Subject: Arc welding robot for our small cells

Hello,

We build compact MIG/MAG cells for shops that weld brackets and tube frames. We need a six-axis arc welding robot arm on its own pedestal, complete with wire feeder, spool and torch. Controller and welding source stand apart and are ours. We expect to sell 400 a year.

It must carry 4 kg at the flange, torch included, at a reach of 1.5 m to the wrist. Allow for another 10 kg of equipment on the arm. It should swing at least 300° about its base and turn the torch a full 360°. The three main axes need at least 110°/s and the wrist axes at least 280°/s. It must return to a seam within 0.1 mm.

Our cells have four M20 studs on a 300 mm square, standing 75 mm proud, on a pad 450 mm square. The arm's mounting face should be 450 to 600 mm above the floor. Everything together must stay under 300 kg.

Torch cables are our main complaint today: they catch on fixtures and wear out. Ours are 26 mm thick and carry 250 A. Any cable that flexes must be replaceable without taking the arm apart. The feeder weighs 6 kg. Spools hold 15 kg of 1.0 mm wire and are 280 mm across, with a 52 mm bore.

The cells are indoors, with spatter and grinding dust; IP40 is enough. Nothing may drop when power fails, and one person must be able to free somebody who is trapped.

The mechanical part should cost about €12,000 to build. The maker has machining, gear cutting, sheet metal, welding, moulding and assembly, and buys from foundries of every kind, forges, extruders, stampers, heat treaters and printing services.

Regards

# The design

**What the arm has to hold up**

1. **The stretched arm sets the shoulder drive.** I budget 30 kg for the lower arm, 15 for the elbow, 11 for the forearm and 2 for the wrist, with 10 kg of equipment and 4 kg of payload. Held out level, they ask 9.81 × (30×0.25 + 15×0.65 + 10×0.41 + 11×1.03 + 2×1.45 + 4×1.65) ≈ 415 N m at axis 2. Each further kilogram at the wrist costs 13 N m there.

2. **Reach.** Axis 2 stands 160 mm ahead of axis 1. The lower arm is 590 long, and the wrist lies 723 ahead of the elbow and 200 above it: 160 + 590 + √(723² + 200²) = 1,500 mm.

3. **No balancer.** A spring or gas balancer would relieve axis 2 but add a moving assembly beside the arm. A 1.3 kW motor through 161 to 1 gives 4.1 × 161 × 0.8 ≈ 530 N m, so the arm holds itself without one.

**Keeping the torch cable off the fixtures**

4. **Feeder behind the elbow, cable through the arm.** With the feeder on the floor, the torch cable would pass every joint. Behind the elbow, in line with axis 4, it uses the 10 kg allowance and costs 10 × 9.81 × 0.41 ≈ 40 N m at axis 2, which the 415 includes. The cable runs through a hollow axis 4, beside the forearm, and through a hollow axis 6. Both have a 31 mm way for the 26 mm cable.

5. **One-sided forearm.** A fork round the cable would be about 250 mm wide (2 × 126) and the cable would have to be threaded through it. A single beam on the left leaves the cable open to the hand.

6. **Wrist motor set back.** In line with its reducer, motor 5 would stand out about 180 mm from the centre. It lies across the beam instead and drives a flat strain wave unit by a toothed belt, 30 to 40 teeth.

7. **The other lines.** The harness rises through a 53 mm tube in axis 1, then passes clamps on a post, the lower arm and an outrigger. The feeder's control cable comes from the floor and joins it at the lower arm. Motor 6's leads cross axis 5 in a flat-band twist capsule good for 180° each way; the axis needs 135°.

**Torque: needed and available**

| Axis | Needs, N m | Motor and gears give, rated |
|---|---|---|
| 1 | acceleration only | 490 |
| 2 | 415 | 530; reducer 600 |
| 3 | 115, without feeder | 245 |
| 4 | 15, wrist bent | 33 |
| 5 | 14, load 100 mm ahead of flange | 16; reducer 17 |
| 6 | 2, load 50 mm off axis | 6 |

Axis 1 turns an estimated 54 kg m² at full stretch and reaches 130°/s in 54 × 2.27 / 490 ≈ 0.25 s, leaving out the motor's own rotor.

8. **Reducers.** Axes 1 to 3 have cycloidal units with their own main bearings. Axes 4 and 6 need large bores, so a small motor with a 12 to 1 planetary head stands beside each and drives a gear on the hollow shaft.

9. **Split gears against backlash.** A plain mesh on axis 4 has 0.12 mm of play at 81 mm radius. At the tip of a bent torch, 531 mm out, that is 0.8 mm. The wheels of axes 4 and 6 therefore each have a sprung second half: 4 × 128 N × 67 mm = 34 N m on axis 4, and 4 × 23 N × 28 mm = 2.6 N m on axis 6.

10. **Axis 4 bearings.** Two angular contact bearings stand back to back, with pressure points 50 + 90 × tan 25° = 92 mm apart. The forearm's 80 N m and 170 N load the front one with about 80 / 0.092 + 85 ≈ 950 N, plus 1 kN of preload; they are rated 13.8 kN. A steel cartridge holds them, so the aluminium's warmth opens no play.

11. **Lower arm.** Its side walls are 7 mm thick and about 105 mm apart. At the drive's peak, 1,500 N m / 105 mm / (7 × 50 mm) ≈ 41 MPa, low for ductile iron.

12. **Stops that bend.** On axis 1, a tempered 20 mm pin meets a rubber buffer. The peak of 1,225 N m gives 6.3 kN at 194 mm radius, and 6.3 kN × 55 mm / 785 mm³ ≈ 440 MPa, which the pin bears: it yields at about 750. In a crash it bends and is replaced, not the casting. Axis 3 has pins of soft S355 for the same purpose.

**Materials and processes at 400 a year**

13. **Iron low down, aluminium beyond the elbow.** The base is grey iron: it never moves. Frame and lower arm are ductile iron, because the frame's cast stops and the arm's 7 mm walls must take hard blows. Elbow, forearm and wrist castings are A356.

14. **Sand casting, because of the cost aim.** Ten aluminium castings in dies at a guessed €30,000 each would add €750 to every arm in the first year. Sand patterns cost far less and allow the cored cable ways. They ask for draft, generous corners and stock on machined faces, mostly 2 to 3 mm.

15. **Shared parts, for the same reason.** Axes 1 and 2 use one motor type; axes 1 and 4 share wheel and pinion.

16. **Pedestal.** A 260 mm square tube stands between two 400 mm plates. The tube lies inside the bolt square, so all nuts are reached from outside. The top face is 536 mm up.

**Making**

- Castings: sand cast, milled, painted; the smaller aluminium ones tumbled first.
- Gears: turned, hobbed, case-hardened, bores ground.
- Shafts, cartridge, pins and tubes: turned, with fits ground where needed.
- Box, lids, guard and brackets: laser-cut and bent where needed. The feeder bracket is welded to its foot.
- Pedestal: laser-cut and sawn, welded, then the top plate faced.
- Release guard, arm liner, lead guide: printed in PA12, without moulds.
- Buffers, pad and sleeve: moulded. Torch mount: turned from phenolic laminate, which insulates the torch. Neck: bent copper tube, 250 A / 88 mm² = 2.8 A/mm² at its tapped end.
- Bought: motors with brakes and resolvers, reducers, bearings, seals, springs, belt, connectors, feeder, spool hub.

**Assembly and service**

1. Anchor the pedestal. Join frame, reducer 1 and base, and set them on its dowels.
2. Fit connection box, motor 1, reducer 2, motor 2 and lower arm.
3. Build the elbow on the bench and bolt it on.
4. Bolt on the forearm. Pull in the wrist harness with its plugs on, then fit liner and grommet.
5. Fit wrist housing, belt and motor 5, then the tilting head.
6. Plug the main harness, close clamps and covers; add feeder, spool and torch; calibrate.

For service, one screw frees the liner. With the slit grommet out too, the axis 4 bore is open to the harness plugs. Both trunks unplug outside the elbow, and the twist capsule lies under the wrist cap.

**Check against the brief**

- 4 kg at 1.5 m, with 10 kg on the arm: met on static torque at every axis but 5, as long as the load's centre lies within 100 mm of the flange and 50 mm of its axis. Axis 5 isn't shown: its 14 of 16 N m rest on a guessed wrist mass and leave out the torch cable's stiffness. Both must be worked out, and may ask a larger drive. Suppliers must confirm the reducers' tilting moments.
- Swing and torch turn: met by the axes, 340° and 400°; the control cable's slack round the base is still to be worked out.
- Speeds: geared for 130 to 140°/s and 320 to 460°/s, but motors run at up to 4,220 rpm against about 3,000 rated. The brief's speeds need 3,110 at most, which the motors' maker must confirm. To be tested.
- Return within 0.1 mm: missed when a seam is approached from changing sides; to be tested from one side, as in ISO 9283. The planetary head's 3 arcmin alone can give 0.09 mm at a bent torch. Axis 6's like head adds 3 arcmin / 3.8 × 99 mm ≈ 0.02 mm at the tip of the bent neck. Reducer 1 weighs more: 1 arcmin, usual for its kind, is 0.44 mm at 1,500 mm. Programs must therefore lead the torch to each seam from the same side, which leaves the play on one flank. The buyer hasn't been asked yet; if that won't do, reducer 1 and both planetary heads need less play.
- Studs, pad and height: met; 300 mm square, 400 mm plate, 536 mm.
- Mass: met, 267 kg of 300 by estimate.
- Torch cable: 26 mm fits the 31 mm ways; snagging and life to be tested. Its maker must first approve the bend of about 110 mm drawn at the wrist. The torch's heating at 250 A needs a sum.
- Replaceable cables: met; covers, clamps, liner and torch come off, but the arm's joints stay closed.
- Feeder and spool: met in size, 280 mm with a 52 mm bore; the brackets' strength has yet to be calculated.
- IP40: box gaps stay at 0.8 mm or less; to be tested.
- Power failure: to be tested. Every axis has a brake. Release: met on axes 1 to 3 by sum, with the brake's slip torque guessed at 10 N m and still to be tested. Release buttons need 24 V from the controller, and on these axes the arm could sink while one is held. Motors 1 to 3 therefore have an 8 mm hexagon socket in the rear shaft end, behind a red push-in plug. With the controller switched off, one person with a ratchet turns the axis against its closed brake, without the arm sinking. On axis 2 the brake's 10 N m and the arm's 415 / 161 ≈ 3 N m ask 13 / 0.2 = 65 N at a 200 mm ratchet, and 161 × 10 / 360 ≈ 4.5 turns lift the stretched wrist by 1,340 × sin 10° ≈ 230 mm. The ratchet and its long bit must come with the robot, but aren't in the model yet. This takes special motors, a plugged opening in the elbow cover and a brake test after each use. Axes 4 to 6 have release buttons; whether they yield to a push on the torch when these are dead is to be tested; if not, the buttons need a battery.
- €12,000: not costed; quotes must settle it before release. Sand patterns, shared drives and gears, stock reducer ratios and bent sheet serve it; the special motors don't.

Still open: axis 6 has no hard stop and could overtwist the torch cable; it needs one that allows 400°.

Trade-offs I accept: above 34 N m in one direction, the split gear of axis 4 opens and its play returns; on axis 6 this happens above 2.6 N m. The wire conduit hangs in a loop behind the robot and needs about 0.9 m from axis 1 in the pose drawn, if the buyer's cells have it: a question still to put. The five large castings need deburring by hand.

design.py (build123d, millimetres) builds the pieces and their assembly, and ends with product, the parts list, where each made piece names the folder of its shop programs. Its other words: bodies: what moves as one, the first standing still; joins: how the copies of a body hold; joints: a tree, each at 0 in the pose drawn; holds_by: the pair that keeps a setting, or hand, or load; flexible: thin and springy; couples: gears, screws, belts and cables; cables: drawn only; order: each copy with the way it comes from, and how far; show: about six seconds of the product at work; stands: false if it is held, hung or bolted down; mounted: what a wall, door or bench holds; in_place: wound, tied or threaded where it sits; yearly: how many are made in a year; spec: the ratings, loads, sizes and flows of such a product; drives: what moves each axis; tools: tool points with their payload; unit: two parts of one bought reducer or screw. Part 1 of 6:

FILE: design.py
"""Six-axis arc welding robot, 4 kg at 1.5 m, on its pedestal, with wire feeder, spool and torch.

Each link has its own frame: x forward, y to the robot's left, z up, with the lower arm upright and the upper arm level.
A pair (u, v) across an axis is (y, z) for X, (x, z) for Y and (x, y) for Z; a level is the place along that axis.
"""
import math
from collections import namedtuple
from functools import cache

from build123d import *


# ---------------------------------------------------------------- axes and pose
SHOULDER = (160, 453)  # axis 2, from the middle of the foot
LOWER_ARM, ELBOW_RISE, UPPER_ARM, WRIST = 590, 200, 723, 200
POSE = {1: 0, 2: -28.5, 3: 25, 4: -5, 5: 91, 6: 0}
TRAVEL = {1: (-170, 170), 2: (-90, 150), 3: (-100, 80), 4: (-155, 155), 5: (-135, 135), 6: (-200, 200)}
SPEED = {1: 130, 2: 140, 3: 140, 4: 320, 5: 380, 6: 460}
CENTRE, ELBOW, ROLL, BEND = (0, 0), (0, LOWER_ARM), (0, ELBOW_RISE), (UPPER_ARM, 0)

# ---------------------------------------------------------------- shop standards
DRAFT, STOCK, LEAD = 1.2, 3, 0.5  # degrees on castings; metal left for machining; lead-in chamfer
PITCH = {3: 0.5, 4: 0.7, 5: 0.8, 6: 1, 8: 1.25, 10: 1.5, 12: 1.75, 16: 2}
CLEAR = {3: 3.4, 4: 4.5, 5: 5.5, 6: 6.6, 8: 9, 10: 11, 12: 13.5, 16: 18.5, 20: 22}
CAP_HEAD = {3: (5.5, 2.5), 4: (7, 3), 5: (8.5, 4), 6: (10, 5), 8: (13, 6), 10: (16, 8), 12: (18, 10), 16: (24, 14)}  # ISO 4762: head, key
BUTTON_HEAD = {3: (5.7, 1.65, 2), 4: (7.6, 2.2, 2.5)}  # ISO 7380: head, height, key
PLUG, PLUG_PITCH, PLUG_THREAD = 12, 1.5, 15  # DIN 908
PRESS, SLIDE, PIN_PLAY, PILOT_PLAY = 0.02, 0.02, 0.03, 0.15  # a bearing's tight ring (m5, M6) and its free one (H7); stop pins and the cartridge; large pilots
DOG, DOG_SCREW, DOG_GROOVE = 1.5, 8, 4.2  # ISO 4028 M6: its point, its length, and the groove that takes the point
# Diamond pins: the head and its length, the shank and its length, the depths of their two holes, and the diagonals of the head's rhombus
Diamond = namedtuple("Diamond", "head high shank deep socket seat rhombus")
DIAMOND, SMALL_DIAMOND = Diamond(8, 10, 6, 9, 11, 10, (6, 10.7)), Diamond(4, 5, 3, 4, 5.5, 5, (3, 5.4))  # the larger is DIN 6321 form C
DIAMOND_PRESS = 0.01  # their shanks are n6
WIDE_BEND = 2  # inside radius in S355, in thicknesses
DRILL_POINT, CLINCH_HOLE, PLUG_RING, TERMINAL_T = 140, 5.4, 1.5, 0.8
WASHER_T = {5: 1, 6: 1.6, 8: 1.6}
MARK_D, MARK_DEPTH = 2, 1  # a pair of drilled marks meets across each joint at its zero, where the turn count is set


def polar(radius, angle, about=CENTRE):
    return about[0] + radius * math.cos(math.radians(angle)), about[1] + radius * math.sin(math.radians(angle))


def ring(radius, count, start=0, about=CENTRE):
    return [polar(radius, start + 360 * k / count, about) for k in range(count)]


def grid(us, vs):
    return [(u, v) for u in us for v in vs]


def shifted(points, by):
    return [(u + by[0], v + by[1]) for u, v in points]


def both(size):
    return -size, size


# ---------------------------------------------------------------- gearing
MODULE, WHEEL_TEETH, PINION_TEETH = 1.5, 108, 22  # axes 1 and 4 share wheel and pinion
WHEEL_WIDTH, WHEEL_BORE, PINION_WIDTH, PINION_BORE, KEY = 14, 80, 20, 16, 5
KEYWAY_TOP = PINION_BORE / 2 + 2.3  # DIN 6885
GEAR_CENTRES = MODULE * (WHEEL_TEETH + PINION_TEETH) / 2
WHEEL_BOLTS, SPACER_LENGTH, BACKLASH = ring(48, 6), 9, 0.04  # the backlash of each gear, half that of a mesh
SPINDLE_MODULE, SPINDLE_TEETH, SPINDLE_PINION_TEETH = 1, 68, 18
SPINDLE_WHEEL_WIDTH, SPINDLE_WHEEL_BORE, SPINDLE_PINION_WIDTH, SMALL_SHAFT = 5.5, 46, 10, 8
SMALL_KEY, SMALL_KEY_FLOOR, SMALL_KEYWAY_TOP = 2, SMALL_SHAFT / 2 - 1.2, SMALL_SHAFT / 2 + 1  # DIN 6885
BELT_PITCH, BELT_WIDTH, BELT_CENTRES, PULLEY_TEETH, PULLEY_WIDTH = 3, 9, 187.4, (30, 40), 12.5  # HTD 3M, 480 long
REDUCTION = {1: 32.54, 2: 161, 3: 137, 4: 12, 5: 50, 6: 12}
LARGE_BEARING, SMALL_BEARING = (80, 100, 10, 33), (50, 65, 7, 28)  # bore, outside, width, balls
LARGE_JOURNAL, LARGE_SEAT, SMALL_JOURNAL, SMALL_SEAT = LARGE_BEARING[0] + PRESS, LARGE_BEARING[1] + SLIDE, SMALL_BEARING[0] + PRESS, SMALL_BEARING[1] + SLIDE

# The wheels of axes 4 and 6 are split. Four springs, each half in the wheel and half in a loose scissor gear behind it, keep the two on opposite flanks of the pinion:
# 4 x 128 N = 34 N m on axis 4, its rated torque, and 4 x 23 N = 2.6 N m on axis 6, where the payload asks 2. Nothing is set.
# Either half alone keeps 0.12 of backlash, of which runout, cooling and the places of the bores take 0.08 at most.
Scissor = namedtuple("Scissor", "module teeth width bore end_float pin radius pocket cutter wire coil free fitted turns")  # radius: of springs and pin; pocket: its width
ROLL_SCISSOR = Scissor(MODULE, WHEEL_TEETH, 6, 109, 0.2, 4, 67, 8.6, 3, 1.4, 8, 26, 18, 10.5)
SPINDLE_SCISSOR = Scissor(SPINDLE_MODULE, SPINDLE_TEETH, 2.9, 49, 0.1, 2, 28, 4.6, 2, 0.63, 4, 10, 7, 7.5)
SCISSOR_SPRINGS, SCISSOR_PIN_ANGLE, SCISSOR_PLAY = (0, 90, 180, 270), 45, 0.03
MESH_EASE, PINION_PRESS = 0.05, 0.01  # added to the centres, and to the gear heads' shafts (k6)
MESH_PLAY = 2 * BACKLASH + 2 * MESH_EASE * math.tan(math.radians(20))

# Servo motors: flange face at z = 0, shaft toward +z.
Servo = namedtuple("Servo", "square flange body length pilot bolt_circle bolt shaft shoulder tip")
MAIN_SERVO = Servo(102, 12, 126, 176, 80, 115, 8, PINION_BORE, 27, 46)
ELBOW_SERVO = Servo(80, 8, 106, 156, 60, 90, 6, PINION_BORE, 27, 46)
ROLL_SERVO = Servo(60, 6, 72, 100, 40, 0, 0, 8, 3, 16)
BEND_SERVO = Servo(60, 6, 48, 66, 36, 68, 4, SMALL_SHAFT, 6, 18)
TURN_SERVO = Servo(38, 4, 56, 76, 24, 0, 0, 6, 3, 12)
ROLL_HEAD, TURN_HEAD, INPUT_GEAR = 54, 28, 50  # lengths of the planetary heads and of the reducers' input gears
HAND_KEY, HAND_WAY = 8, 16  # the hexagon in the rear shaft ends of motors 1 to 3, which a ratchet turns against the brake, and the way to it

# ---------------------------------------------------------------- pedestal
PEDESTAL, PLATE, PLATE_T, COLUMN, COLUMN_WALL, COLUMN_R = 536, 400, 15, 260, 8, 16
COLUMN_LENGTH = PEDESTAL - 2 * PLATE_T
FOOT_PITCH = 300
FOOT_BOLTS = grid(both(FOOT_PITCH / 2), both(FOOT_PITCH / 2))
FOOT_DOWELS, PLATE_STOCK = [(163, -84), (-84, -163)], 1  # the two dowels and the stock for facing the top plate

# ---------------------------------------------------------------- base and axis 1 (levels in z)
BASE_R, BASE_TOP, BASE_WALL, FOOT_T, LUG_T, LUG_R = 168, 178, 12, 18, 25, 31
DECK_UNDER, DECK_SEAT = 95, 115
TUNNEL_END, TUNNEL_HALF, TUNNEL_TOP = -228, 118, 135
DRAIN, DRAIN_FACE, DRAIN_WELL = (-30, 62), 125, (-30, 38)
CARRIER_1, CASE_1, CASE_1_FLANGE, CASE_1_DOWEL_ANGLE = 176, 192, 18, -10
CARRIER_1_BOLTS, CASE_1_BOLTS, CARRIER_1_DOWEL, CASE_1_DOWEL = ring(72, 6, 30), ring(105, 8, 12.5), (76, 0), polar(106, CASE_1_DOWEL_ANGLE)
TUBE_D, TUBE_BORE, TUBE_TOP = 60, 53, 276
BOX_END, BOX_HALF, BOX_TOP, BOX_FLOOR, BOX_T, BOX_GAP, BOX_SLIT = -408, 124, 158, 20, 2, 0.3, 0.8  # no gap reaches the 1 mm of IP40
FLOOR_SCREWS = grid([TUNNEL_END - 13], both(60))
RATING_PLATE, RATING_PLATE_AT = (72, 66, 0.5), (-314, 62)
BOX_BOLTS, LID_SCREWS, PANEL_SCREWS = grid(both(90), (34, 112)), grid((-255, -375), both(113)), grid(both(113), (42, 122))
POWER_SOCKET, SIGNAL_SOCKET, WELD_SOCKET, GAS_SOCKET, AIR_SOCKET = (74, 84), (12, 62), (-62, 66), (-62, 118), (-88, 118)
RELEASE_AT, RELEASE_WELLS, RELEASE_SCREWS, RELEASE_GUARD_T = (0, 120), grid((-24, 0, 24), [0]), grid(both(41), [0]), 13
RELEASE_BUTTONS = shifted(RELEASE_WELLS, RELEASE_AT)
SOCKET_SCREWS = grid(both(16), both(51.5))  # size 16 B bulkhead housing
BOARD_SIZE, BOARD_T, BOARD_AT, BOARD_LIFT = (100, 120), 1.6, (-310, -28), 8
BOARD_HOLES = grid(both(45), both(55))
BOARD_PLUGS = {"J1": (-40, 34), "J2": (-22, 52), "J3": (42, 38), "J4": (42, -6)}
BATTERY_AT, BATTERY_EARS = (-305, 66), grid(both(38), [0])
BASE_EARTH, PLATE_EARTH, ENTRY_T, ENTRY_SCREWS = (106, 94), (-374, 36), 14, grid(both(88), [66])
ENTRY_WAYS = {"power": ((58, 56), 14), "signal": ((-58, 72), 10), "motor 1": ((46, 72), 9), "resolver 1": ((10, 62), 6), "motor 2": ((62, 74), 9), "resolver 2": ((2, 62), 6),
              "current": ((-30, 56), 14), "gas": ((-40, 74), 8), "air": ((-71, 74), 6)}  # place, diameter

# ---------------------------------------------------------------- frame and axis 2
FRAME_UNDER, DISC_TOP, FRAME_DECK, WELL_TOP = 182, 238, 268, 331  # levels in z
WHEEL_1, GEAR_ROOF, MOTOR_1_ANGLE = 224, 246, 80  # to clear the wall of its well
BEARING_1 = WHEEL_1 + WHEEL_WIDTH + SPACER_LENGTH
MOTOR_1 = polar(GEAR_CENTRES, MOTOR_1_ANGLE)
MOTOR_1_BOLTS, MOTOR_2_BOLTS = (ring(MAIN_SERVO.bolt_circle / 2, 4, 45, at) for at in (MOTOR_1, SHOULDER))
RING_R, RING_LEFT, RING_RIGHT, COLLAR_END, MOTOR_2_SEAT, CASE_2_SEAT = 101, 22, -62, -80, 4, -14  # levels in y
CASE_2, CARRIER_2 = 164, 126
CASE_2_BOLTS, CARRIER_2_BOLTS, CASE_2_DOWEL, CARRIER_2_DOWEL = ring(73, 6, 30), ring(43, 12, 15), (71, 0), (55, 0)
# The tough stop pin of axis 1 bears the drive's peak without set. In a crash at full speed it bends some 10 mm at 17 kN, and is replaced.
# Its seat, 70 deep, stays elastic then, and a dog screw keeps it in.
STOP_PIN, STOP_PIN_D, STOP_PIN_TIP, STOP_PIN_END, STOP_BOSS, STOP_BOSS_D = (194, 0), 20, 14, 141, 205, 44
STOP_PIN_LENGTH, STOP_PIN_GROOVE, NECK_FLOOR = 134, 254, 262
WAIST_BUFFER, WAIST_BUFFER_SEAT = (-STOP_PIN[0], 0), TUNNEL_TOP + 3
FILLER, FILLER_FACE = (-9, 200), 172
# Grease goes in at the base's drain and rises through reducer, mesh and bearing, until it shows at the outlet over the bearing.
OUTLET_1, OUTLET_1_FACE = (0, BEARING_1 + LARGE_BEARING[2]), -97
OUTLET_2, OUTLET_2_FACE = (-6, SHOULDER[1]), SHOULDER[0] - RING_R + 2
SPOOL_PAD, SPOOL_BOLTS, SPOOL_AT, SPOOL_D, SPOOL_WIDTH, SPOOL_BORE, SPOOL_T = 160, grid((0, 38), (265, 320)), (-117, 481), 280, 103, 52, 5
GUARD_T, GUARD_SCREWS, POST_SCREWS, POST_PAD = 4, grid([-78], both(25)), grid((-112, -88), [-92]), 244
POST_X, POST_Y, POST_TOP, POST_T, POST_CLAMPS = -100, -196, 610, 8, (530, 590)

# ---------------------------------------------------------------- lower arm (levels in y)
ARM_HUB_FACE, ARM_FACE, CARRIER_SEAT, ARM_WEB, ARM_PARTING, ARM_COVER_SEAT, ARM_BACK, ARM_WALL = -85, -88, -90, -108, -121, -151, -154, 7
ARM_WINDOWS, WINDOW_SIZE = (222, 403), (48, 84)
BUFFERS, BUFFER_D, BUFFER_H, BUFFER_WEB = [(53, 103), (28, 482), (-28, 482)], 40, 21, 14
BUFFER_PIN_D, BUFFER_PIN_DEPTH, STOP_D, STOP_TOP, OVERRUN = 24, 20, 30, -79, 2
ARM_PAD, ARM_PAD_FACE, ARM_PAD_SIZE, ARM_PAD_WEB = (ARM_PARTING, 415), 56, (44, 58, 14), 8
ARM_CLAMPS, CLAMP_H, CLAMP_SCREWS, CLAMP_WAYS = (205, 430), 14, both(29), {-52: 14, -38: 8, -19: 10, -10: 6, 1: 14, 16: 14, 46: 14}
CLAMP_SEAT = ARM_BACK + 1.5
BUNDLE_H, BUNDLE_BORE, BUNDLE_SCREWS, CLAMP_WIDTH = 22, 38, both(24), 30
# Each bundle clamp closes on a rubber insert with a way for each line, and squeezes its section by 11 to 15%
INSERT_D = 39.5
POST_WAYS = {"power": ((-7.5, -5.5), 14), "signal": ((10, -6), 10), "current": ((-1.5, 9.5), 14), "gas": ((11.5, 5), 8), "air": ((2, -13.5), 6)}  # place, diameter
OUTRIGGER_WAYS = {"power": ((3.5, 10), 14), "signal": ((-10, 8), 10), "current": ((-9, -5.5), 14), "gas": ((13.5, 3), 8), "air": ((-2, -14.5), 6), "control": ((7, -8), 14)}
SHOULDER_COVER, ELBOW_HUB_COVER = 130, 106
SHOULDER_COVER_SCREWS, ELBOW_HUB_SCREWS = ring(59.5, 3, 90), ring(47.5, 3, 30)


def stop_place(d, buffer, hub, turn):
    """Where a round stop stands, from its axis, for a buffer to meet it OVERRUN degrees past that turn."""
    radius, start = math.dist(buffer, hub), math.degrees(math.atan2(buffer[1] - hub[1], buffer[0] - hub[0]))
    return polar(radius, start + turn + math.copysign(OVERRUN + 2 * math.degrees(math.asin((BUFFER_D + d) / 4 / radius)), turn))


SHOULDER_STOPS = shifted([stop_place(STOP_D, BUFFERS[0], CENTRE, -end) for end in TRAVEL[2]], SHOULDER)
STOP_WEB_ANGLE = 193  # where the rear stop's web meets the ring
# The ductile stop pins of axis 3 bear the drive's peak, 5.7 kN, without set. In a crash they bend at 13 kN, before their seats yield, and are replaced.
ELBOW_PIN_D, ELBOW_PIN_LENGTH, ELBOW_PIN_GROOVE, ELBOW_BOSS_FACE, ELBOW_BOSS_ENDS, ELBOW_BOSS_D = 18, 68, -19, -49, (-9, 1), 42
ELBOW_STOPS = [stop_place(ELBOW_PIN_D, buffer, ELBOW, end) for buffer, end in zip((BUFFERS[2], BUFFERS[1]), TRAVEL[3])]

# ---------------------------------------------------------------- elbow, axes 3 and 4
CASE_3_SEAT, ELBOW_BACK, MOTOR_3_SEAT, ELBOW_SEAM, ELBOW_SIDE, ELBOW_DOME = -47, -42, 10, 100, 140, 186  # levels in y
ELBOW_WALL, MOTOR_3_WALL, HARNESS_PLUG = 7, 20, (28, 10, 16)
# The socket block shuts a window in the elbow's back. Both trunks and the wrist harness plug into its outside, and motors 3 and 4 into its inside
SOCKET_WINDOW, SOCKET_FLANGE, ELBOW_SOCKET_SCREWS = ((-22, 80), (123, 153)), ((-32, 90), (118, 159)), grid((-27, 85), (126, 150))
SOCKET_FACE, SOCKET_SEAT, SOCKET_BACK, SOCKET_ROW = -49, -45, -32, 138
ELBOW_SOCKETS = {3: ("+Y", SOCKET_BACK, 40), 5: ("-Y", SOCKET_FACE, -4), 6: ("-Y", SOCKET_FACE, -16), 4: ("+Y", SOCKET_BACK, 26)}  # by motor: side, level, x
TRUNK_SOCKETS, TRUNK_BARREL, TRUNK_PLUG = {"power": ((60, 140), 34), "signal": ((21, 140), 28)}, 12, 46  # place, diameter of the plug; lengths
CASE_3, CARRIER_3, CASE_3_FLANGE = 112, 96, 15
CASE_3_BOLTS, CARRIER_3_BOLTS, MOTOR_3_BOLTS = ring(64, 12, 15), ring(33, 8, 22.5), ring(ELBOW_SERVO.bolt_circle / 2, 4)
CASE_3_DOWEL, CARRIER_3_DOWEL, OUTLET_3, OUTLET_3_FACE = (65, 0), (40, 0), (-18, 0), -84
ELBOW_SCREWS, ELBOW_EAR, ELBOW_COVER_PAD = [(104, 169), (115, 42), (-66, 135), (-61, -42)], 5, (73, 74)
TUBE_END, REAR_SEAL, CASE_BACK, GEAR_FLOOR, CASE_SEAM, WHEEL_4, GEAR_ROOM, CASE_FRONT, NOSE = 60, 64, 122, 133, 150, 151, 167, 174, 192  # levels in x
# Axis 4 runs in two angular contact bearings, back to back, their pressure points 92 apart. All four rings are tight, on the steel shaft and in a steel cartridge,
# so that the warmth of the casting changes nothing. The nut clamps the inner rings on a spacer that is ground for 1 kN of preload
ROLL_BEARINGS, CARTRIDGE_D, CARTRIDGE_FLANGE, CARTRIDGE_FLAT = (81, 131), 107, (133, 5), 56.5
SHAFT_THREAD, SHAFT_PITCH, SHAFT_NUT_D, SHAFT_NUT_T, REAR_TRACK = 78, 1, 91, 8, 75
MOTOR_4_ANGLE, CASE_R, LOBE_R, CASE_EAR = -45, 106, 69, 12
MOTOR_4 = polar(GEAR_CENTRES + MESH_EASE, MOTOR_4_ANGLE, ROLL)
CARTRIDGE_BOLTS, CARTRIDGE_SCREWS = (ring(61.5, 8, angle, at)[1:] for angle, at in ((0, CENTRE), (MOTOR_4_ANGLE, ROLL)))  # none at the pinion
HEAD_4_R, HEAD_4_ANGLES, HEAD_4_FLANGE, HEAD_4_PILOT = 47, (67, 113, 247, 293), 6, 18
HEAD_4_BOLTS = [polar(HEAD_4_R, MOTOR_4_ANGLE + a, MOTOR_4) for a in HEAD_4_ANGLES]
CASE_SCREWS = [polar(97, MOTOR_4_ANGLE + a, ROLL) for a in (58, 107, 156, 204, 253, 302)] + [polar(62, MOTOR_4_ANGLE + a, MOTOR_4) for a in (-60, 0, 60)]
CASE_DOWEL, CASE_PIN = (polar(97, MOTOR_4_ANGLE + a, ROLL) for a in (82, 278))
ROLL_STOP, ROLL_STOP_D, ROLL_LUG_R, ROLL_LUG_TOP = 84, 10, 9, 198  # the pin of axis 4 and its lug
FILLER_4, FILLER_4_FACE = polar(79, 180, ROLL), 192
BLOCK_FACE, BLOCK_HOLES = CASE_FRONT + 3, grid([-41], (98, 109))
FEEDER_PAD, FEEDER_PAD_EDGE, FEEDER_BOLTS, FEEDER_SHELF, FEEDER_T, FEEDER_FOOT_T = -75, -10.5, grid((6, 66), (78, 120)), 152, 5, 8
FEEDER_FRONT, FEEDER_BACK, FEEDER_SCREWS = -140, -355, grid((-180, -300), (-10, 60))
OUTRIGGER_PAD, OUTRIGGER_SCREWS, OUTRIGGER_T, OUTRIGGER_END, OUTRIGGER_CLAMP = 125, grid((2, 70), [50]), 8, -158, (70, 84)

# ---------------------------------------------------------------- upper arm and axis 5
ROOT_BACK, SHAFT_END, ROOT_FRONT, JOINT_BACK, JOINT = 200, 245, 318, 592, 612  # levels in x
ROOT_R, ARM_BORE, ROOT_BOLTS = 59, 50, ring(32.5, 8, 22.5)
ROOT_DOWEL, PLUG_ROOM_FLOOR, ARM_SOCKET, ARM_SOCKET_T = (-33, 0), 54, (318, 76), 14
ARM_SOCKETS, ARM_SOCKET_SCREWS = {5: (ARM_SOCKET[1], -6), 6: (ARM_SOCKET[1], 6)}, grid([ARM_SOCKET[0]], both(17))  # by motor
LINER_D, LINER_BORE, LINER_FLANGE = 35, 31, (56, 3)  # the tubes that lead the torch cable through axes 4 and 6
LINER_SCREW, LINER_SCREW_SEAT, LEAD_SLOT = (ROOT_FRONT - 8, 0), -50, ((252, 300), both(6))
GROMMET_SEAT, GROMMET_LENGTH, GROMMET_SQUEEZE, LEAD_RADIUS, LEAD_PITCH = 52, 10, 1, 21.75, 16
WRIST_LEADS = [(5, 5, -7, -1.5), (4, 5, 7, -0.5), (4, 6, 7, 0.5), (4, 6, -7, 1.5)]  # diameter, motor, place on its plug, lane round the liner
BEAM_IN, BEAM_OUT, BEAM_HALF, JOINT_HALF, COVER_SEAT, COVER_EAR = 46, 114, 42, 56, 108, 4
JOINT_BOLTS, (JOINT_DOWEL, JOINT_PIN) = grid((77, 103), both(50)), grid([90], both(49))
ARM_COVER_SCREWS, MOTOR_COVER_SCREWS = [(211, 0), (364, -32), (364, 32)], grid((428, 594), both(26))
MOTOR_5, MOTOR_5_SEAT, MOTOR_PLATE_T, PULLEY_LEVEL = (UPPER_ARM - BELT_CENTRES, 0), 88, 4, 94
MOTOR_5_BOLTS, PLATE_SLOTS = ring(BEND_SERVO.bolt_circle / 2, 4, 45), grid(both(38), both(24))
BARREL_R, BARREL_IN, CASE_5_SEAT, CASE_5, CASE_5_FLANGE, OUTPUT_5, INPUT_5 = 52, 69, 79, 70, 6, 52, 20
CASE_5_BOLTS, OUTPUT_5_BOLTS = ring(39.5, 8, 22.5), ring(19, 6)
CAP_SCREWS, CAP_EAR, CAP_PLUG, BELT_PLUG = ring(41, 6, 10), 5, polar(27, -18), (654, 0)
BEND_STOP, BEND_STOP_D, LEAD_GUIDE_RIM, LEAD_GUIDE_KEY = (UPPER_ARM - 62, 0), 18, (74, 2), polar(38, 40)

# ---------------------------------------------------------------- tilting housing, axis 6 and torch
TILT_IN, TILT_WEB, TILT_SEAT, TILT_OUT = 22, 59, 65, 68  # levels in y
LEAD_WAY, LEAD_TUBE_D, LEAD_TUBE_BORE, LEAD_TUBE_TOP, LEAD_TUBE_SLOT = 16, 12, 10, 111, (4, 3)
# The twist capsule over axis 5, its levels from the cap's joint face. Its flat bands, 400 long, wind and unwind in a spiral, so that no round lead twists
CAPSULE_D, CAPSULE_UNDER, CAPSULE_TOP, CAPSULE_FLANGE, CAPSULE_SOCKET, CAPSULE_NOSE_TOP = 40, -6.5, 2, (44, 1.5), (-28, 0), -2
WRIST_PLUG, WRIST_PLUG_NOSE = (9.6, 10), 3.5  # it passes the lead tube with its two leads
HEAD_6_SEAT, HEAD_SEAM, HEAD_EAR, HEAD_END, SPINDLE_BEARINGS = 139, 148, 156, 186, (158, 173)  # levels in x
HEAD_R, FLANGE_D, FLANGE_T, FLANGE_BORE = 43, 78, 12, 42
SPINDLE_START, SPINDLE_BORE, SPINDLE_THREAD, SPINDLE_PITCH, SPINDLE_NUT_D, INNER_SEAL = 143, 37, 45, 0.75, 58, WRIST - 9
WRIST_TUBE_SEAT, WRIST_TUBE_START = LINER_D + 1, 126
MOTOR_6 = (SPINDLE_MODULE * (SPINDLE_TEETH + SPINDLE_PINION_TEETH) / 2 + MESH_EASE, 0)
HEAD_6_EARS, HEAD_6_FLANGE = grid([0], both(24)), 3.5
HEAD_SCREWS, (HEAD_DOWEL, HEAD_PIN) = grid([29], both(33)) + grid([56], both(24)) + grid([-31], both(31)), grid([14], both(38))
TILT_COVER_SCREWS = [(-30.5, 0), (40, -27), (40, 27), (86, -24), (86, 24)]
TOOL_BOLTS, TOOL_DOWEL = ring(32, 6), polar(32, 90)
MOUNT_EAR, MOUNT_LENGTH, MOUNT_D, MOUNT_BORE = 8, 185, 52, 30
CABLE_END, NECK_SEAT, END_SCREW_SEAT = (70, 130), 100, -19
END_SCREWS, NECK_SCREWS, NECK_DIMPLE = grid([0], (77, 92)), grid([0], (110, 122)), 1.2
HOLDER_FLANGE, NOZZLE_START, INSULATOR_END, HOLDER_END, HOLDER_THREAD, NOZZLE_THREAD, FINE_PITCH = 3, 6, 23, 46, 12, 16, 1
NECK_D, NECK_WALL, JACKET_D, NECK_LEAD, NECK_R, NECK_ANGLE, NECK_RUN, NOZZLE_LENGTH = 16, 3, 19, 88, 70, 40, 58, 64
SLEEVE_START, SLEEVE_END, SLEEVE_D = -9, 176, 82


# ================================================================ outlines and features
WAY = {"+X": (1, 0, 0), "-X": (-1, 0, 0), "+Y": (0, 1, 0), "-Y": (0, -1, 0), "+Z": (0, 0, 1), "-Z": (0, 0, -1)}

# Machined features. side: where the tool comes from; top, floor: levels along that axis.
Mill = namedtuple("Mill", "name side top floor us vs cutter")  # a face or pocket, its corners left by the cutter
Bore = namedtuple("Bore", "name side top floor d at cored fit", defaults=([CENTRE], 0, False))  # fit: H7, with a lead-in
Drill = namedtuple("Drill", "name side top floor d at reamed", defaults=(False,))
Tap = namedtuple("Tap", "name side top floor d at pitch", defaults=(None,))
Rim = namedtuple("Rim", "name side top outline")  # the edge of a plate, broken by LEAD

# Sheet metal. A flange lies to the left of its edge a to b; its own x runs along that edge, its y away from the bend.
Sheet = namedtuple("Sheet", "t panel drilled radius", defaults=((), 1))  # radius: inside its bends, in thicknesses
Panel = namedtuple("Panel", "outline holes flanges", defaults=((), ()))
Flange = namedtuple("Flange", "a b angle panel")


def plane(axis, level):
    return {"X": Plane.YZ.offset(level), "Y": Plane.XZ.offset(-level), "Z": Plane.XY.offset(level)}[axis]


def spot(axis, level, at=CENTRE):
    return {"X": (level, *at), "Y": (at[0], level, at[1]), "Z": (*at, level)}[axis]


def facing(side, level, at=CENTRE, turn=0):
    """Puts a piece's origin on that spot, its z toward the side, its x at the angle turn from u."""
    return Plane(spot(side[1], level, at), spot(side[1], 0, polar(1, turn)), WAY[side]).location


def disc(d, at=CENTRE):
    """An outline is a list of arcs (u, v, radius), anticlockwise, joined by their tangents; a hollow arc has a negative radius."""
    return [(*at, d / 2)]


def discs(d, points):
    return [disc(d, at) for at in points]


def corners(*points):
    """The outline of a polygon whose corners (u, v, radius) are rounded."""
    if sum(a[0] * b[1] - a[1] * b[0] for a, b in zip(points, points[1:] + points[:1])) < 0:
        points = points[::-1]
    arcs = []
    for before, (u, v, r), after in zip(points[-1:] + points[:-1], points, points[1:] + points[:1]):
        come, go = math.atan2(v - before[1], u - before[0]), math.atan2(after[1] - v, after[0] - u)
        turn = (go - come + math.pi) % math.tau - math.pi
        r = math.copysign(r, turn)
        arcs.append((*polar(r / math.cos(turn / 2), math.degrees(come + turn / 2) + 90, (u, v)), r))
    return [arc for arc, following in zip(arcs, arcs[1:] + arcs[:1]) if math.dist(arc, following) > 0.001]


def oblong(us, vs, r=0):
    return corners((us[0], vs[0], r), (us[1], vs[0], r), (us[1], vs[1], r), (us[0], vs[1], r))


def grown(outline, by):
    return [(u, v, r + by) for u, v, r in outline]


def sketch(outline):
    with BuildSketch() as drawn:
        if len(outline) == 1:
            with Locations(outline[0][:2]):
                Circle(outline[0][2])
        else:
            pairs = list(zip(outline, outline[1:] + outline[:1]))
            out = [math.degrees(math.atan2(b[1] - a[1], b[0] - a[0]) - math.acos((a[2] - b[2]) / math.dist(a[:2], b[:2]))) for a, b in pairs]
            with BuildLine():
                for k, (a, b) in enumerate(pairs):
                    if a[2]:
                        sweep = (out[k] - out[k - 1]) % 360 - 360 * (a[2] < 0)
                        ThreePointArc(*(polar(a[2], out[k - 1] + sweep * f, a) for f in (0, 0.5, 1)))
                    Line(polar(a[2], out[k], a), polar(b[2], out[k], b))
            make_face()
    face = drawn.face()
    return face if face.normal_at().Z > 0 else -face


def prism(axis, outline, start, end):
    with BuildPart() as part:
        extrude(plane(axis, start) * sketch(outline), end - start, dir=WAY["+" + axis])
    return part.part


def lofted(axis, *sections, edges=(0, 0)):
    """A solid through sections (level, outline), its first and last edge rounded."""
    with BuildPart() as part:
        loft([plane(axis, level) * sketch(outline) for level, outline in sections], ruled=True)
        for (level, _), radius in zip((sections[0], sections[-1]), edges):
            if radius:
                fillet(part.edges().filter_by_position(getattr(Axis, axis), level - 0.01, level + 0.01), radius)
    return part.part


def tapered(outline, height, draft=DRAFT):
    return grown(outline, -abs(height) * math.tan(math.radians(draft)))


def pad(axis, outline, start, end, edge=0, draft=DRAFT):
    """A boss with draft from start to end, rounded at the end."""
    return lofted(axis, (start, outline), (end, tapered(outline, end - start, draft)), edges=(0, edge))


def lump(axis, outline, start, parting, end, edges=(0, 0), draft=DRAFT):
    """A cast body with draft both ways from its parting."""
    return lofted(axis, (start, tapered(outline, parting - start, draft)), (parting, outline), (end, tapered(outline, end - parting, draft)), edges=edges)


def blended(body, other, radius):
    """Two bodies as one, with a fillet where they meet."""
    with BuildPart() as part:
        add(body)
        add(other)
        fillet(new_edges(body, other, combined=part.part), radius)
    return part.part


def turned(*profile):
    """A solid about z from its half section (diameter, z)."""
    with BuildPart() as part:
        with BuildSketch(Plane.XZ):
            with BuildLine():
                Polyline(*[(d / 2, z) for d, z in profile], close=True)
            make_face()
        revolve(axis=Axis.Z)
    return part.part


def tap_drill(cut):
    """Pitch, core diameter and drilled depth of a tapped hole."""
    pitch = cut.pitch or PITCH[cut.d]
    return pitch, round(cut.d - pitch + 0.001, 1), abs(cut.top - cut.floor) + 2 * pitch


def zero_mark(side, level, at):
    out = sum(WAY[side])
    return Drill("zero mark", side, level + out * LEAD, level - out * MARK_DEPTH, MARK_D, [at])


def drill_tip(d):
    return d / 2 / math.tan(math.radians(DRILL_POINT / 2))


def removed(cut):
    """The metal that one machined feature takes away."""
    depth = abs(cut.top - cut.floor)
    if isinstance(cut, Mill):
        return [prism(cut.side[1], oblong(cut.us, cut.vs, cut.cutter / 2), cut.top, cut.floor)]
    mouth, bottom = [(cut.d, 0)], [(0, -depth)]
    if isinstance(cut, Bore) and cut.fit:
        mouth = [(cut.d + 2 * LEAD, 0), (cut.d, -LEAD)]
    if isinstance(cut, Drill):
        bottom = [(cut.d - 0.2, -depth), (cut.d - 0.2, -depth - 1), (0, -depth - 1 - drill_tip(cut.d - 0.2))] if cut.reamed else [(0, -depth - drill_tip(cut.d))]
    if isinstance(cut, Tap):
        _, core, drilled = tap_drill(cut)
        bottom = [(core, -depth), (core, -drilled), (0, -drilled - drill_tip(core))]
    tool = turned((0, 0), *mouth, (cut.d, -depth), *bottom)
    return [facing(cut.side, cut.top, at) * tool for at in cut.at]


def machined(blank, cuts):
    with BuildPart() as part:
        add(blank)
        for kinds in (Mill, Bore, (Drill, Tap)):
            if metal := [solid for cut in cuts if isinstance(cut, kinds) for solid in removed(cut)]:
                add(metal, mode=Mode.SUBTRACT)
    return part.part


def flange_edge(flange):
    return Location((*flange.a, 0), math.degrees(math.atan2(flange.b[1] - flange.a[1], flange.b[0] - flange.a[0])))


def panel_face(panel):
    with BuildSketch() as flat:
        add(sketch(panel.outline))
        for hole in panel.holes:
            add(sketch(hole), mode=Mode.SUBTRACT)
    return flat.sketch


def folded(t, r, panel):
    """A panel with its flanges, bent at the inside radius r."""
    with BuildPart() as part:
        extrude(panel_face(panel), t, dir=WAY["+Z"])
        for flange in panel.flanges:
            edge, pivot = flange_edge(flange), t + r if flange.angle > 0 else -r
            section = edge * (Plane.XZ * sketch(oblong((0, math.dist(flange.a, flange.b)), (0, t))))
            revolve(section, Axis((0, 0, pivot), (math.copysign(1, flange.angle), 0, 0)).located(edge), abs(flange.angle))
            add(edge * Pos(0, 0, pivot) * Rot(flange.angle, 0, 0) * Pos(0, 0, -pivot) * folded(t, r, flange.panel))
    return part.part


def sheet_metal(sheet):
    return machined(folded(sheet.t, sheet.radius * sheet.t, sheet.panel), sheet.drilled)


def toothed(blank, module, teeth):
    """Cuts involute teeth of 20 degrees into a blank; one tooth stands on +x."""
    pitch = module * teeth / 2
    base, root, tip = pitch * math.cos(math.radians(20)), pitch - 1.25 * module, pitch + 1.05 * module

    def involute(r):
        return math.tan(math.acos(base / r)) - math.acos(base / r)

    def half(r):
        return math.degrees((math.pi * module / 2 - BACKLASH) / (2 * pitch) + involute(pitch) - involute(max(r, base)))

    low, step = max(base, root), 360 / teeth
    with BuildSketch() as gap:
        with BuildLine():
            for flank in (lambda r: polar(r, half(r)), lambda r: polar(r, step - half(r))):
                ThreePointArc(flank(low), flank(pitch), flank(tip))
                if low > root:
                    Line(flank(root), flank(low))
            Line(polar(root, half(root)), polar(root, step - half(root)))
            Polyline(polar(tip, half(tip)), polar(tip + module, step / 2), polar(tip, step - half(tip)))
        make_face()
    with BuildPart() as gear:
        add(blank)
        with BuildSketch():
            with PolarLocations(0, teeth):
                add(gap.sketch)
        extrude(amount=blank.bounding_box().max.Z, dir=WAY["+Z"], mode=Mode.SUBTRACT)
    return gear.part


def collar(d, bore, length, edge=LEAD):
    """Outside and inside profile of a plain ring with broken edges."""
    return ([(d - 2 * edge, 0), (d, edge), (d, length - edge), (d - 2 * edge, length)],
            [(bore + 2 * edge, 0), (bore, edge), (bore, length - edge), (bore + 2 * edge, length)])


def lathed(outside, inside):
    return turned(*outside, *inside[::-1])


# ================================================================ base
# On all castings, inside corners drawn sharp take the pattern maker's fillet of R3
FOOT_OUTLINE = [(*polar(math.hypot(u, v), math.degrees(math.atan2(v, u)) + quarter), r) for quarter in (0, 90, 180, 270)
                for u, v, r in ((BASE_R + 62, 75, -60), (FOOT_PITCH / 2, FOOT_PITCH / 2, LUG_R), (75, BASE_R + 62, -60))]
BASE_WINDOW = oblong((-62, 2), (28, 90), 5)
TUNNEL_WAY = oblong(both(80), (24, 88), 12)
BASE_FIXTURE = Drill("fixture holes, which later drain the well", "+Z", DECK_UNDER + 10, DECK_UNDER - 3, CLEAR[6], ring(132, 4, 45))
BASE_CUTS = [
    BASE_FIXTURE,
    Mill("sole", "-Z", -STOCK, 0, (TUNNEL_END - 20, 200), both(200), 63),
    Bore("carrier screw seats", "-Z", DECK_UNDER - STOCK, DECK_UNDER, 24, CARRIER_1_BOLTS),
    Drill("foot holes", "-Z", 0, LUG_T + STOCK, CLEAR[16], FOOT_BOLTS),
    Drill("foot dowel holes", "-Z", 0, FOOT_T + 8, 10, FOOT_DOWELS, True),
    Bore("rim", "+Z", BASE_TOP + STOCK, BASE_TOP, 2 * BASE_R + 4, cored=2 * BASE_R - 40),
    Bore("carrier seat", "+Z", DECK_SEAT + 5, DECK_SEAT, CARRIER_1, cored=50, fit=True),
    Bore("tube seat", "+Z", DECK_SEAT, DECK_UNDER - STOCK - 1, TUBE_D + 1, cored=50, fit=True),
    Drill("carrier holes", "+Z", DECK_SEAT, DECK_UNDER - 1, CLEAR[12], CARRIER_1_BOLTS),
    Drill("carrier dowel hole", "+Z", DECK_SEAT, DECK_SEAT - DIAMOND.seat, DIAMOND.shank, [CARRIER_1_DOWEL], True),
    Drill("drain well", "+Z", DECK_SEAT, DRAIN[1] - 2, 9, [DRAIN_WELL]),
    Bore("washer seats", "+Z", LUG_T + STOCK, LUG_T, 34, FOOT_BOLTS),
    Bore("buffer seat", "+Z", WAIST_BUFFER_SEAT + STOCK, WAIST_BUFFER_SEAT, BUFFER_D + 8, [WAIST_BUFFER]),
    Bore("buffer pin seat", "+Z", WAIST_BUFFER_SEAT, WAIST_BUFFER_SEAT - BUFFER_PIN_DEPTH, BUFFER_PIN_D, [WAIST_BUFFER], fit=True),
    Tap("buffer thread", "+Z", WAIST_BUFFER_SEAT - BUFFER_PIN_DEPTH, WAIST_BUFFER_SEAT - BUFFER_PIN_DEPTH - 9, 6, [WAIST_BUFFER]),
    Mill("box face, lower half", "-Z", 0, 70, (TUNNEL_END - 20, TUNNEL_END), both(TUNNEL_HALF + 25), 20),
    Mill("box face, upper half", "+Z", TUNNEL_TOP, 68, (TUNNEL_END - 20, TUNNEL_END), both(TUNNEL_HALF + 25), 20),
    Tap("box threads", "-X", TUNNEL_END, TUNNEL_END + 13, 6, BOX_BOLTS + ENTRY_SCREWS),
    Tap("earth thread", "-X", TUNNEL_END, TUNNEL_END + 10, 4, [BASE_EARTH]),
    Mill("drain seat", "-Z", DRAIN[1] - 14, DRAIN[1] + 11, (DRAIN[0] - 22, DRAIN[0] + 30), (DRAIN_FACE, DRAIN_FACE + 20), 20),
    Drill("drain way", "+Y", DRAIN_FACE, DRAIN_WELL[1], 8, [DRAIN]),
    Tap("drain thread", "+Y", DRAIN_FACE, DRAIN_FACE - PLUG_THREAD, PLUG, [DRAIN], PLUG_PITCH),
    zero_mark("-Y", 4 - BASE_R, (0, BASE_TOP - 4)),
]


@cache
def base_skin():
    with BuildPart() as skin:
        drum = pad("Z", disc(2 * BASE_R), -STOCK, BASE_TOP + STOCK)
        tunnel = pad("Z", oblong((TUNNEL_END - 30, -60), both(TUNNEL_HALF + 2), 14), -STOCK, TUNNEL_TOP, 7)
        add(blended(blended(drum, tunnel, 8), pad("Z", FOOT_OUTLINE, -STOCK, FOOT_T, 1.5, draft=2), 5))
        split(bisect_by=Plane((TUNNEL_END - STOCK, 0, TUNNEL_TOP), z_dir=spot("Y", 0, polar(1, -DRAFT))))
        for angle in (45, 135, 225, 315):
            lug = [(*polar(FOOT_PITCH / math.sqrt(2), angle), LUG_R - 2), (*polar(140, angle + 22), 15), (*polar(140, angle - 22), 15)]
            add(pad("Z", lug, FOOT_T - 4, LUG_T + 2, 5, draft=8))
        add(pad("Z", disc(BUFFER_D + 6, WAIST_BUFFER), TUNNEL_TOP - 5, WAIST_BUFFER_SEAT + 2))  # boss of the buffer of axis 1
    return skin.part


@cache
def base_casting():
    inside = disc(2 * (BASE_R - BASE_WALL))
    with BuildPart() as cellar:
        add(pad("Z", inside, -STOCK, DECK_UNDER - 2, 8))
        add(prism("X", TUNNEL_WAY, TUNNEL_END - 10, -100))
        add(pad("X", oblong(both(78), (60, TUNNEL_TOP - 10), 12), TUNNEL_END - 10, -BASE_R - 2, 6))
        add(prism("Y", BASE_WINDOW, 130, BASE_R + 5))
        add(pad("Z", [(*WAIST_BUFFER, 22), (-BASE_R, 0, 12)], TUNNEL_TOP, 102, 3), mode=Mode.SUBTRACT)
        add(pad("Z", oblong((DRAIN[0] - 14, DRAIN[0] + 14), (DRAIN_WELL[1] - 11, DRAIN_FACE + STOCK), 5), DECK_UNDER, DRAIN[1] - 14, 3), mode=Mode.SUBTRACT)
    with BuildPart() as casting:
        add(base_skin())
        add(cellar.part, mode=Mode.SUBTRACT)
        add(pad("Z", grown(inside, -2), BASE_TOP + STOCK, DECK_UNDER + 10, 8), mode=Mode.SUBTRACT)  # well of reducer 1
        add(pad("Z", disc(CARRIER_1 + 22), DECK_UNDER + 5, DECK_SEAT + 5, 3, draft=5))
        add(prism("Z", disc(54), DECK_UNDER - 5, DECK_SEAT + 5), mode=Mode.SUBTRACT)
    return casting.part


def make_base():
    return machined(base_casting(), BASE_CUTS)


# ================================================================ rotating frame
DISC_OUTLINE = [(0, 0, 167), (36, 108, 68), (-10, 80, 96)]
DECK_OUTLINE = [(0, 0, 101), (97, 28, 12), (74, 128, 13), (55, 146, 14), (-33, 146, 14)]
OVAL_ANGLE, OVAL_FACE, OVAL_ENDS = 62, 181, (5, 33)
WELL_WALL = corners((176, 4, 4), (176, 21, 4), (116, 32, 45), (92, 134, 20), (68, SPOOL_PAD + 4, 14), (-50, SPOOL_PAD + 4, 16), (-50, 70, 4),
                    (-39, 70, 4), (-39, 150, 8), (66, 150, 10), (80, 130, 14), (102, 4, 4))
NECK_OUTLINE = [(*SHOULDER, RING_R), (35, 330, -50), (85, 215, 18), (140, 212, 20), (192, 268, 26)]
EYE_OUTLINE, EYE = [(165, 520, 33), (103, 563, 20), (105, 500, 20)], (105, 557)
NECK_WINDOW, NECK_MIDDLE = oblong((-46, 4), (292, 392), 6), (RING_LEFT + RING_RIGHT) / 2
FRAME_FIXTURE = Drill("fixture holes", "+Z", DISC_TOP, DISC_TOP - 12, CLEAR[6], [polar(138, angle) for angle in (150, 195, 270, 315)])
FRAME_CUTS = [
    FRAME_FIXTURE,
    Bore("underside", "-Z", FRAME_UNDER - STOCK, FRAME_UNDER, 368, cored=170),
    Bore("case pilot", "-Z", FRAME_UNDER, FRAME_UNDER + 8, CASE_1, cored=170, fit=True),
    Bore("bearing seat", "-Z", GEAR_ROOF, BEARING_1 + LARGE_BEARING[2], LARGE_SEAT, cored=66, fit=True),
    Bore("inner ring relief", "-Z", BEARING_1 + LARGE_BEARING[2], BEARING_1 + LARGE_BEARING[2] + 1, 93, cored=66),
    Tap("case threads", "-Z", FRAME_UNDER, FRAME_UNDER + 19, 8, CASE_1_BOLTS),
    Drill("case dowel hole", "-Z", FRAME_UNDER, FRAME_UNDER + DIAMOND.seat, DIAMOND.shank, [CASE_1_DOWEL], True),
    Drill("stop pin hole", "-Z", STOP_BOSS, STOP_PIN_END + STOP_PIN_LENGTH, STOP_PIN_D, [STOP_PIN], True),
    Mill("rear deck", "+Z", FRAME_DECK + STOCK, FRAME_DECK, (-122, 10), (-110, 66), 20),
    Mill("front deck", "+Z", FRAME_DECK + STOCK, FRAME_DECK, (-10, 42), (-30, 66), 20),
    Bore("seal face", "+Z", FRAME_DECK + STOCK, FRAME_DECK, 82, cored=66),
    Mill("motor 1 seat", "+Z", FRAME_DECK + STOCK, FRAME_DECK, (MOTOR_1[0] - 52, MOTOR_1[0] + 52), (MOTOR_1[1] - 56, MOTOR_1[1] + 52), 20),
    Bore("seal seat", "+Z", FRAME_DECK, FRAME_DECK - 8, 80, cored=66, fit=True),
    Bore("motor 1 pilot", "+Z", FRAME_DECK, FRAME_DECK - 4, MAIN_SERVO.pilot, [MOTOR_1], 40, True),
    Tap("motor 1 threads", "+Z", FRAME_DECK, FRAME_DECK - 15, 8, MOTOR_1_BOLTS),
    Tap("guard threads", "+Z", FRAME_DECK, FRAME_DECK - 12, 6, GUARD_SCREWS),
    Mill("post pad", "+Z", POST_PAD + STOCK, POST_PAD, (POST_X - 32, POST_X + 30), (-116, -74), 20),
    Tap("post threads", "+Z", POST_PAD, POST_PAD - 15, 8, POST_SCREWS),
    Bore("collar face", "-Y", COLLAR_END - STOCK, COLLAR_END, 190, [SHOULDER], 166),
    Bore("reducer 2 seat", "-Y", CASE_2_SEAT - 16, CASE_2_SEAT, CASE_2, [SHOULDER], 70, True),
    Bore("motor 2 pilot", "-Y", CASE_2_SEAT, MOTOR_2_SEAT + STOCK + 1, MAIN_SERVO.pilot, [SHOULDER], 70, True),
    Drill("reducer 2 dowel hole", "-Y", CASE_2_SEAT, CASE_2_SEAT + DIAMOND.seat, DIAMOND.shank, shifted([CASE_2_DOWEL], SHOULDER), True),
    Drill("way to the stop pin's screw", "-Y", RING_RIGHT - 1, -22, 9, [(STOP_PIN[0], STOP_PIN_GROOVE)]),
    Tap("thread of the stop pin's screw", "-Y", -22, -7, 6, [(STOP_PIN[0], STOP_PIN_GROOVE)]),
    Bore("seat of the top grease outlet", "-Y", OUTLET_1_FACE - 5, OUTLET_1_FACE, 18, [OUTLET_1]),
    Drill("top grease outlet", "-Y", OUTLET_1_FACE, -44, 8, [OUTLET_1]),
    Tap("thread of the top grease outlet", "-Y", OUTLET_1_FACE, OUTLET_1_FACE + PLUG_THREAD, PLUG, [OUTLET_1], PLUG_PITCH),
    Bore("motor 2 seat", "+Y", RING_LEFT, MOTOR_2_SEAT, 168, [SHOULDER], 70),
    Drill("reducer 2 holes", "+Y", MOTOR_2_SEAT, CASE_2_SEAT - 1, CLEAR[12], shifted(CASE_2_BOLTS, SHOULDER)),
    Tap("motor 2 threads", "+Y", MOTOR_2_SEAT, CASE_2_SEAT - 3, 8, MOTOR_2_BOLTS),
    Drill("neck drain", "+Y", RING_LEFT + 6, 0, 9, [(168, 272)]),
    Mill("spool pad", "+Y", SPOOL_PAD + 5, SPOOL_PAD, (-70, 90), (DISC_TOP + 4, WELL_TOP + 20), 20),
    Tap("spool threads", "+Y", SPOOL_PAD, SPOOL_PAD - 14, 8, SPOOL_BOLTS),
    Bore("filler seat", "+Y", FILLER_FACE + 5, FILLER_FACE, 24, [FILLER]),
    Drill("filler way", "+Y", FILLER_FACE, 84, 9, [FILLER]),
    Tap("filler thread", "+Y", FILLER_FACE, FILLER_FACE - PLUG_THREAD, PLUG, [FILLER], PLUG_PITCH),
    Mill("grease outlet seat", "+Y", RING_LEFT, OUTLET_2[0] - 11, (OUTLET_2_FACE - 20, OUTLET_2_FACE), (SHOULDER[1] - 32, SHOULDER[1] + 32), 20),
    Drill("grease outlet", "-X", OUTLET_2_FACE, SHOULDER[0] - 38, 8, [OUTLET_2]),
    Tap("grease outlet thread", "-X", OUTLET_2_FACE, OUTLET_2_FACE + PLUG_THREAD, PLUG, [OUTLET_2], PLUG_PITCH),
    zero_mark("-Y", 1 - BASE_R, (0, FRAME_UNDER + 4)),
    zero_mark("+X", SHOULDER[0] + 91.5, (COLLAR_END + 4, SHOULDER[1])),
]

@cache
def frame_skin():
    with BuildPart() as skin:
        add(pad("Z", DISC_OUTLINE, FRAME_UNDER - STOCK, DISC_TOP, 5))
        add(pad("Z", DECK_OUTLINE, DISC_TOP - 5, FRAME_DECK + 2, 4))
        add(Rot(0, 0, OVAL_ANGLE) * pad("X", [(y, 212, 9) for y in OVAL_ENDS], OVAL_FACE - 6, OVAL_FACE, draft=20))  # oval pad on the disc
        add(pad("Z", WELL_WALL, DISC_TOP - 6, WELL_TOP, draft=1))
        add(pad("Z", oblong((POST_X - 25, POST_X + 25), (-106, -78), 8), DISC_TOP - 5, POST_PAD + 2))
        neck = lump("Y", NECK_OUTLINE, RING_RIGHT, NECK_MIDDLE, RING_LEFT, (6, 8))
        add(blended(neck, pad("Z", disc(STOP_BOSS_D, STOP_PIN), NECK_FLOOR + 6, STOP_BOSS, 2), 4))
        add(pad("Z", oblong((BASE_R - 12, STOP_PIN[0]), both(12), 3), DISC_TOP, STOP_BOSS, 2))  # its web to the disc
        add(pad("Y", disc(184, SHOULDER), RING_RIGHT + 5, COLLAR_END - STOCK))
        add(lump("Y", EYE_OUTLINE, 2, 11, RING_LEFT - 2, (4, 4)))  # lifting eye
        add(pad("Y", [(*SHOULDER_STOPS[0], STOP_D / 2), (*polar(RING_R, STOP_WEB_ANGLE, SHOULDER), 12)], RING_RIGHT + 11, STOP_TOP, 2))  # stops of axis 2
        add(pad("Y", disc(STOP_D, SHOULDER_STOPS[1]), RING_RIGHT + 1, STOP_TOP, 2))
    return skin.part


@cache
def frame_casting():
    with BuildPart() as casting:
        add(frame_skin())
        with BuildPart(mode=Mode.SUBTRACT):  # the disc is hollow round its gear case
            add(turned((238, FRAME_UNDER - STOCK), (314, FRAME_UNDER - STOCK), (310, 222), (300, 227), (252, 227), (242, 222)))
            add(prism("Z", oblong((-30, 60), (60, 200)), FRAME_UNDER - STOCK, DISC_TOP), mode=Mode.SUBTRACT)
            add(prism("Z", oblong((POST_X - 22, POST_X + 22), (-104, -80), 8), 215, DISC_TOP), mode=Mode.SUBTRACT)
        with BuildPart(mode=Mode.SUBTRACT):  # gear case of axis 1
            add(pad("Z", disc(180), FRAME_UNDER - STOCK, GEAR_ROOF, 4))
            add(lump("Z", disc(54, MOTOR_1), 209, 228, GEAR_ROOF - 1, (4, 4)))
            add(prism("Z", disc(44, MOTOR_1), 230, FRAME_DECK + STOCK))
            add(prism("Z", disc(70), 230, FRAME_DECK + STOCK))
        with BuildPart(mode=Mode.SUBTRACT):  # hollow neck behind its window
            add(lump("Y", corners((112, NECK_FLOOR, 10), (204, NECK_FLOOR, 10), (232, 400, 10), (100, 400, 10)), RING_RIGHT + 10, NECK_MIDDLE, RING_LEFT - 11, (5, 5)))
            add(prism("X", NECK_WINDOW, 190, 270))
            add(pad("Z", disc(STOP_BOSS_D - 8, STOP_PIN), NECK_FLOOR - 2, STOP_PIN_END + STOP_PIN_LENGTH + 10, 3), mode=Mode.SUBTRACT)  # top of the stop pin's seat
            add(prism("Y", disc(CASE_2 + 18, SHOULDER), RING_RIGHT, RING_LEFT), mode=Mode.SUBTRACT)
        add(pad("Y", disc(176, SHOULDER), RING_LEFT + 1, MOTOR_2_SEAT + STOCK, 3, draft=4), mode=Mode.SUBTRACT)
        add(pad("Y", disc(CASE_2 + 6, SHOULDER), COLLAR_END - STOCK, CASE_2_SEAT - 16), mode=Mode.SUBTRACT)
        add(pad("Y", disc(CASE_2 - 6, SHOULDER), CASE_2_SEAT - 16, CASE_2_SEAT - STOCK, 3), mode=Mode.SUBTRACT)
        add(prism("Y", disc(74, SHOULDER), RING_RIGHT, RING_LEFT), mode=Mode.SUBTRACT)
        add(prism("Y", disc(26, EYE), 0, RING_LEFT), mode=Mode.SUBTRACT)
    return casting.part


def make_frame():
    return machined(frame_casting(), FRAME_CUTS)


# ================================================================ lower arm
LOWER_OUTLINE = [(0, 0, 72), (458, 175, -400), (454, 470, -400), (*ELBOW, 61.5), (-457, 470, -400), (-461, 175, -400)]
WINDOW_OUTLINES = [oblong(both(WINDOW_SIZE[0] / 2), (z - WINDOW_SIZE[1] / 2, z + WINDOW_SIZE[1] / 2), 17) for z in ARM_WINDOWS]
LOWER_ARM_FIXTURE = Drill("fixture holes", "-Y", ARM_BACK, ARM_BACK + ARM_WALL + 2, CLEAR[6], grid(both(12), (ARM_WINDOWS[0] + 20, ARM_WINDOWS[1] - 12)))
LOWER_ARM_CUTS = [
    LOWER_ARM_FIXTURE,
    Bore("shoulder face", "+Y", ARM_HUB_FACE + STOCK, ARM_HUB_FACE, 146),
    Bore("elbow face", "+Y", ARM_HUB_FACE + STOCK, ARM_HUB_FACE, 124, [ELBOW]),
    Mill("lower buffer seat", "+Y", ARM_HUB_FACE + STOCK, ARM_HUB_FACE, both(80), (0, 150), 20),
    Mill("upper buffer seat", "+Y", ARM_HUB_FACE + STOCK, ARM_HUB_FACE, both(66), (450, LOWER_ARM), 20),
    Bore("carrier 2 seat", "+Y", ARM_HUB_FACE, CARRIER_SEAT, CARRIER_2, fit=True),
    Bore("carrier 3 seat", "+Y", ARM_HUB_FACE, CARRIER_SEAT, CARRIER_3, [ELBOW], fit=True),
    Drill("carrier 2 holes", "+Y", CARRIER_SEAT, ARM_WEB - STOCK, CLEAR[12], CARRIER_2_BOLTS),
    Drill("carrier 3 holes", "+Y", CARRIER_SEAT, ARM_WEB - STOCK, CLEAR[8], shifted(CARRIER_3_BOLTS, ELBOW)),
    Drill("carrier dowel holes", "+Y", CARRIER_SEAT, CARRIER_SEAT - DIAMOND.seat, DIAMOND.shank, [CARRIER_2_DOWEL, *shifted([CARRIER_3_DOWEL], ELBOW)], True),
    Tap("grease plug threads", "+Y", CARRIER_SEAT, ARM_WEB - 6, PLUG, [CENTRE, ELBOW], PLUG_PITCH),
    *[Bore("buffer pin seat", "+Y", ARM_HUB_FACE, ARM_HUB_FACE - BUFFER_PIN_DEPTH, BUFFER_PIN_D, [at], fit=True) for at in BUFFERS],
    Tap("buffer threads", "+Y", ARM_HUB_FACE - BUFFER_PIN_DEPTH, ARM_HUB_FACE - BUFFER_PIN_DEPTH - 9, 6, BUFFERS),
    Bore("shoulder cover seat", "-Y", ARM_BACK, ARM_COVER_SEAT, SHOULDER_COVER + 2, cored=100),
    Bore("elbow cover seat", "-Y", ARM_BACK, ARM_COVER_SEAT, ELBOW_HUB_COVER + 2, [ELBOW], 76),
    Bore("carrier 2 screw seats", "-Y", ARM_WEB - 7, ARM_WEB, 20, CARRIER_2_BOLTS),
    Bore("grease plug seats", "-Y", ARM_WEB - 7, ARM_WEB, 18, [CENTRE, ELBOW]),
    Bore("carrier 3 screw seats", "-Y", ARM_WEB - 7, ARM_WEB, 15, shifted(CARRIER_3_BOLTS, ELBOW)),
    *[Mill("clamp seat", "-Y", ARM_BACK, CLAMP_SEAT, both(75), (z - 24, z + 24), 20) for z in ARM_CLAMPS],
    Tap("clamp threads", "-Y", CLAMP_SEAT, CLAMP_SEAT + 12, 6, grid(CLAMP_SCREWS, ARM_CLAMPS)),
    Tap("cover threads", "-Y", ARM_COVER_SEAT, ARM_COVER_SEAT + 8, 4, SHOULDER_COVER_SCREWS + shifted(ELBOW_HUB_SCREWS, ELBOW)),
    Mill("pad seat", "-Y", ARM_PARTING - 25, ARM_PARTING + 25, (ARM_PAD_FACE, ARM_PAD_FACE + 20), (ARM_PAD[1] - 45, ARM_PAD[1] + 45), 20),
    Tap("pad thread", "+X", ARM_PAD_FACE, ARM_PAD_FACE - 14, 6, [ARM_PAD]),
    zero_mark("+X", 68, (ARM_HUB_FACE - 4, 0)),
    zero_mark("-X", -57, (ARM_HUB_FACE - 4, LOWER_ARM)),
]
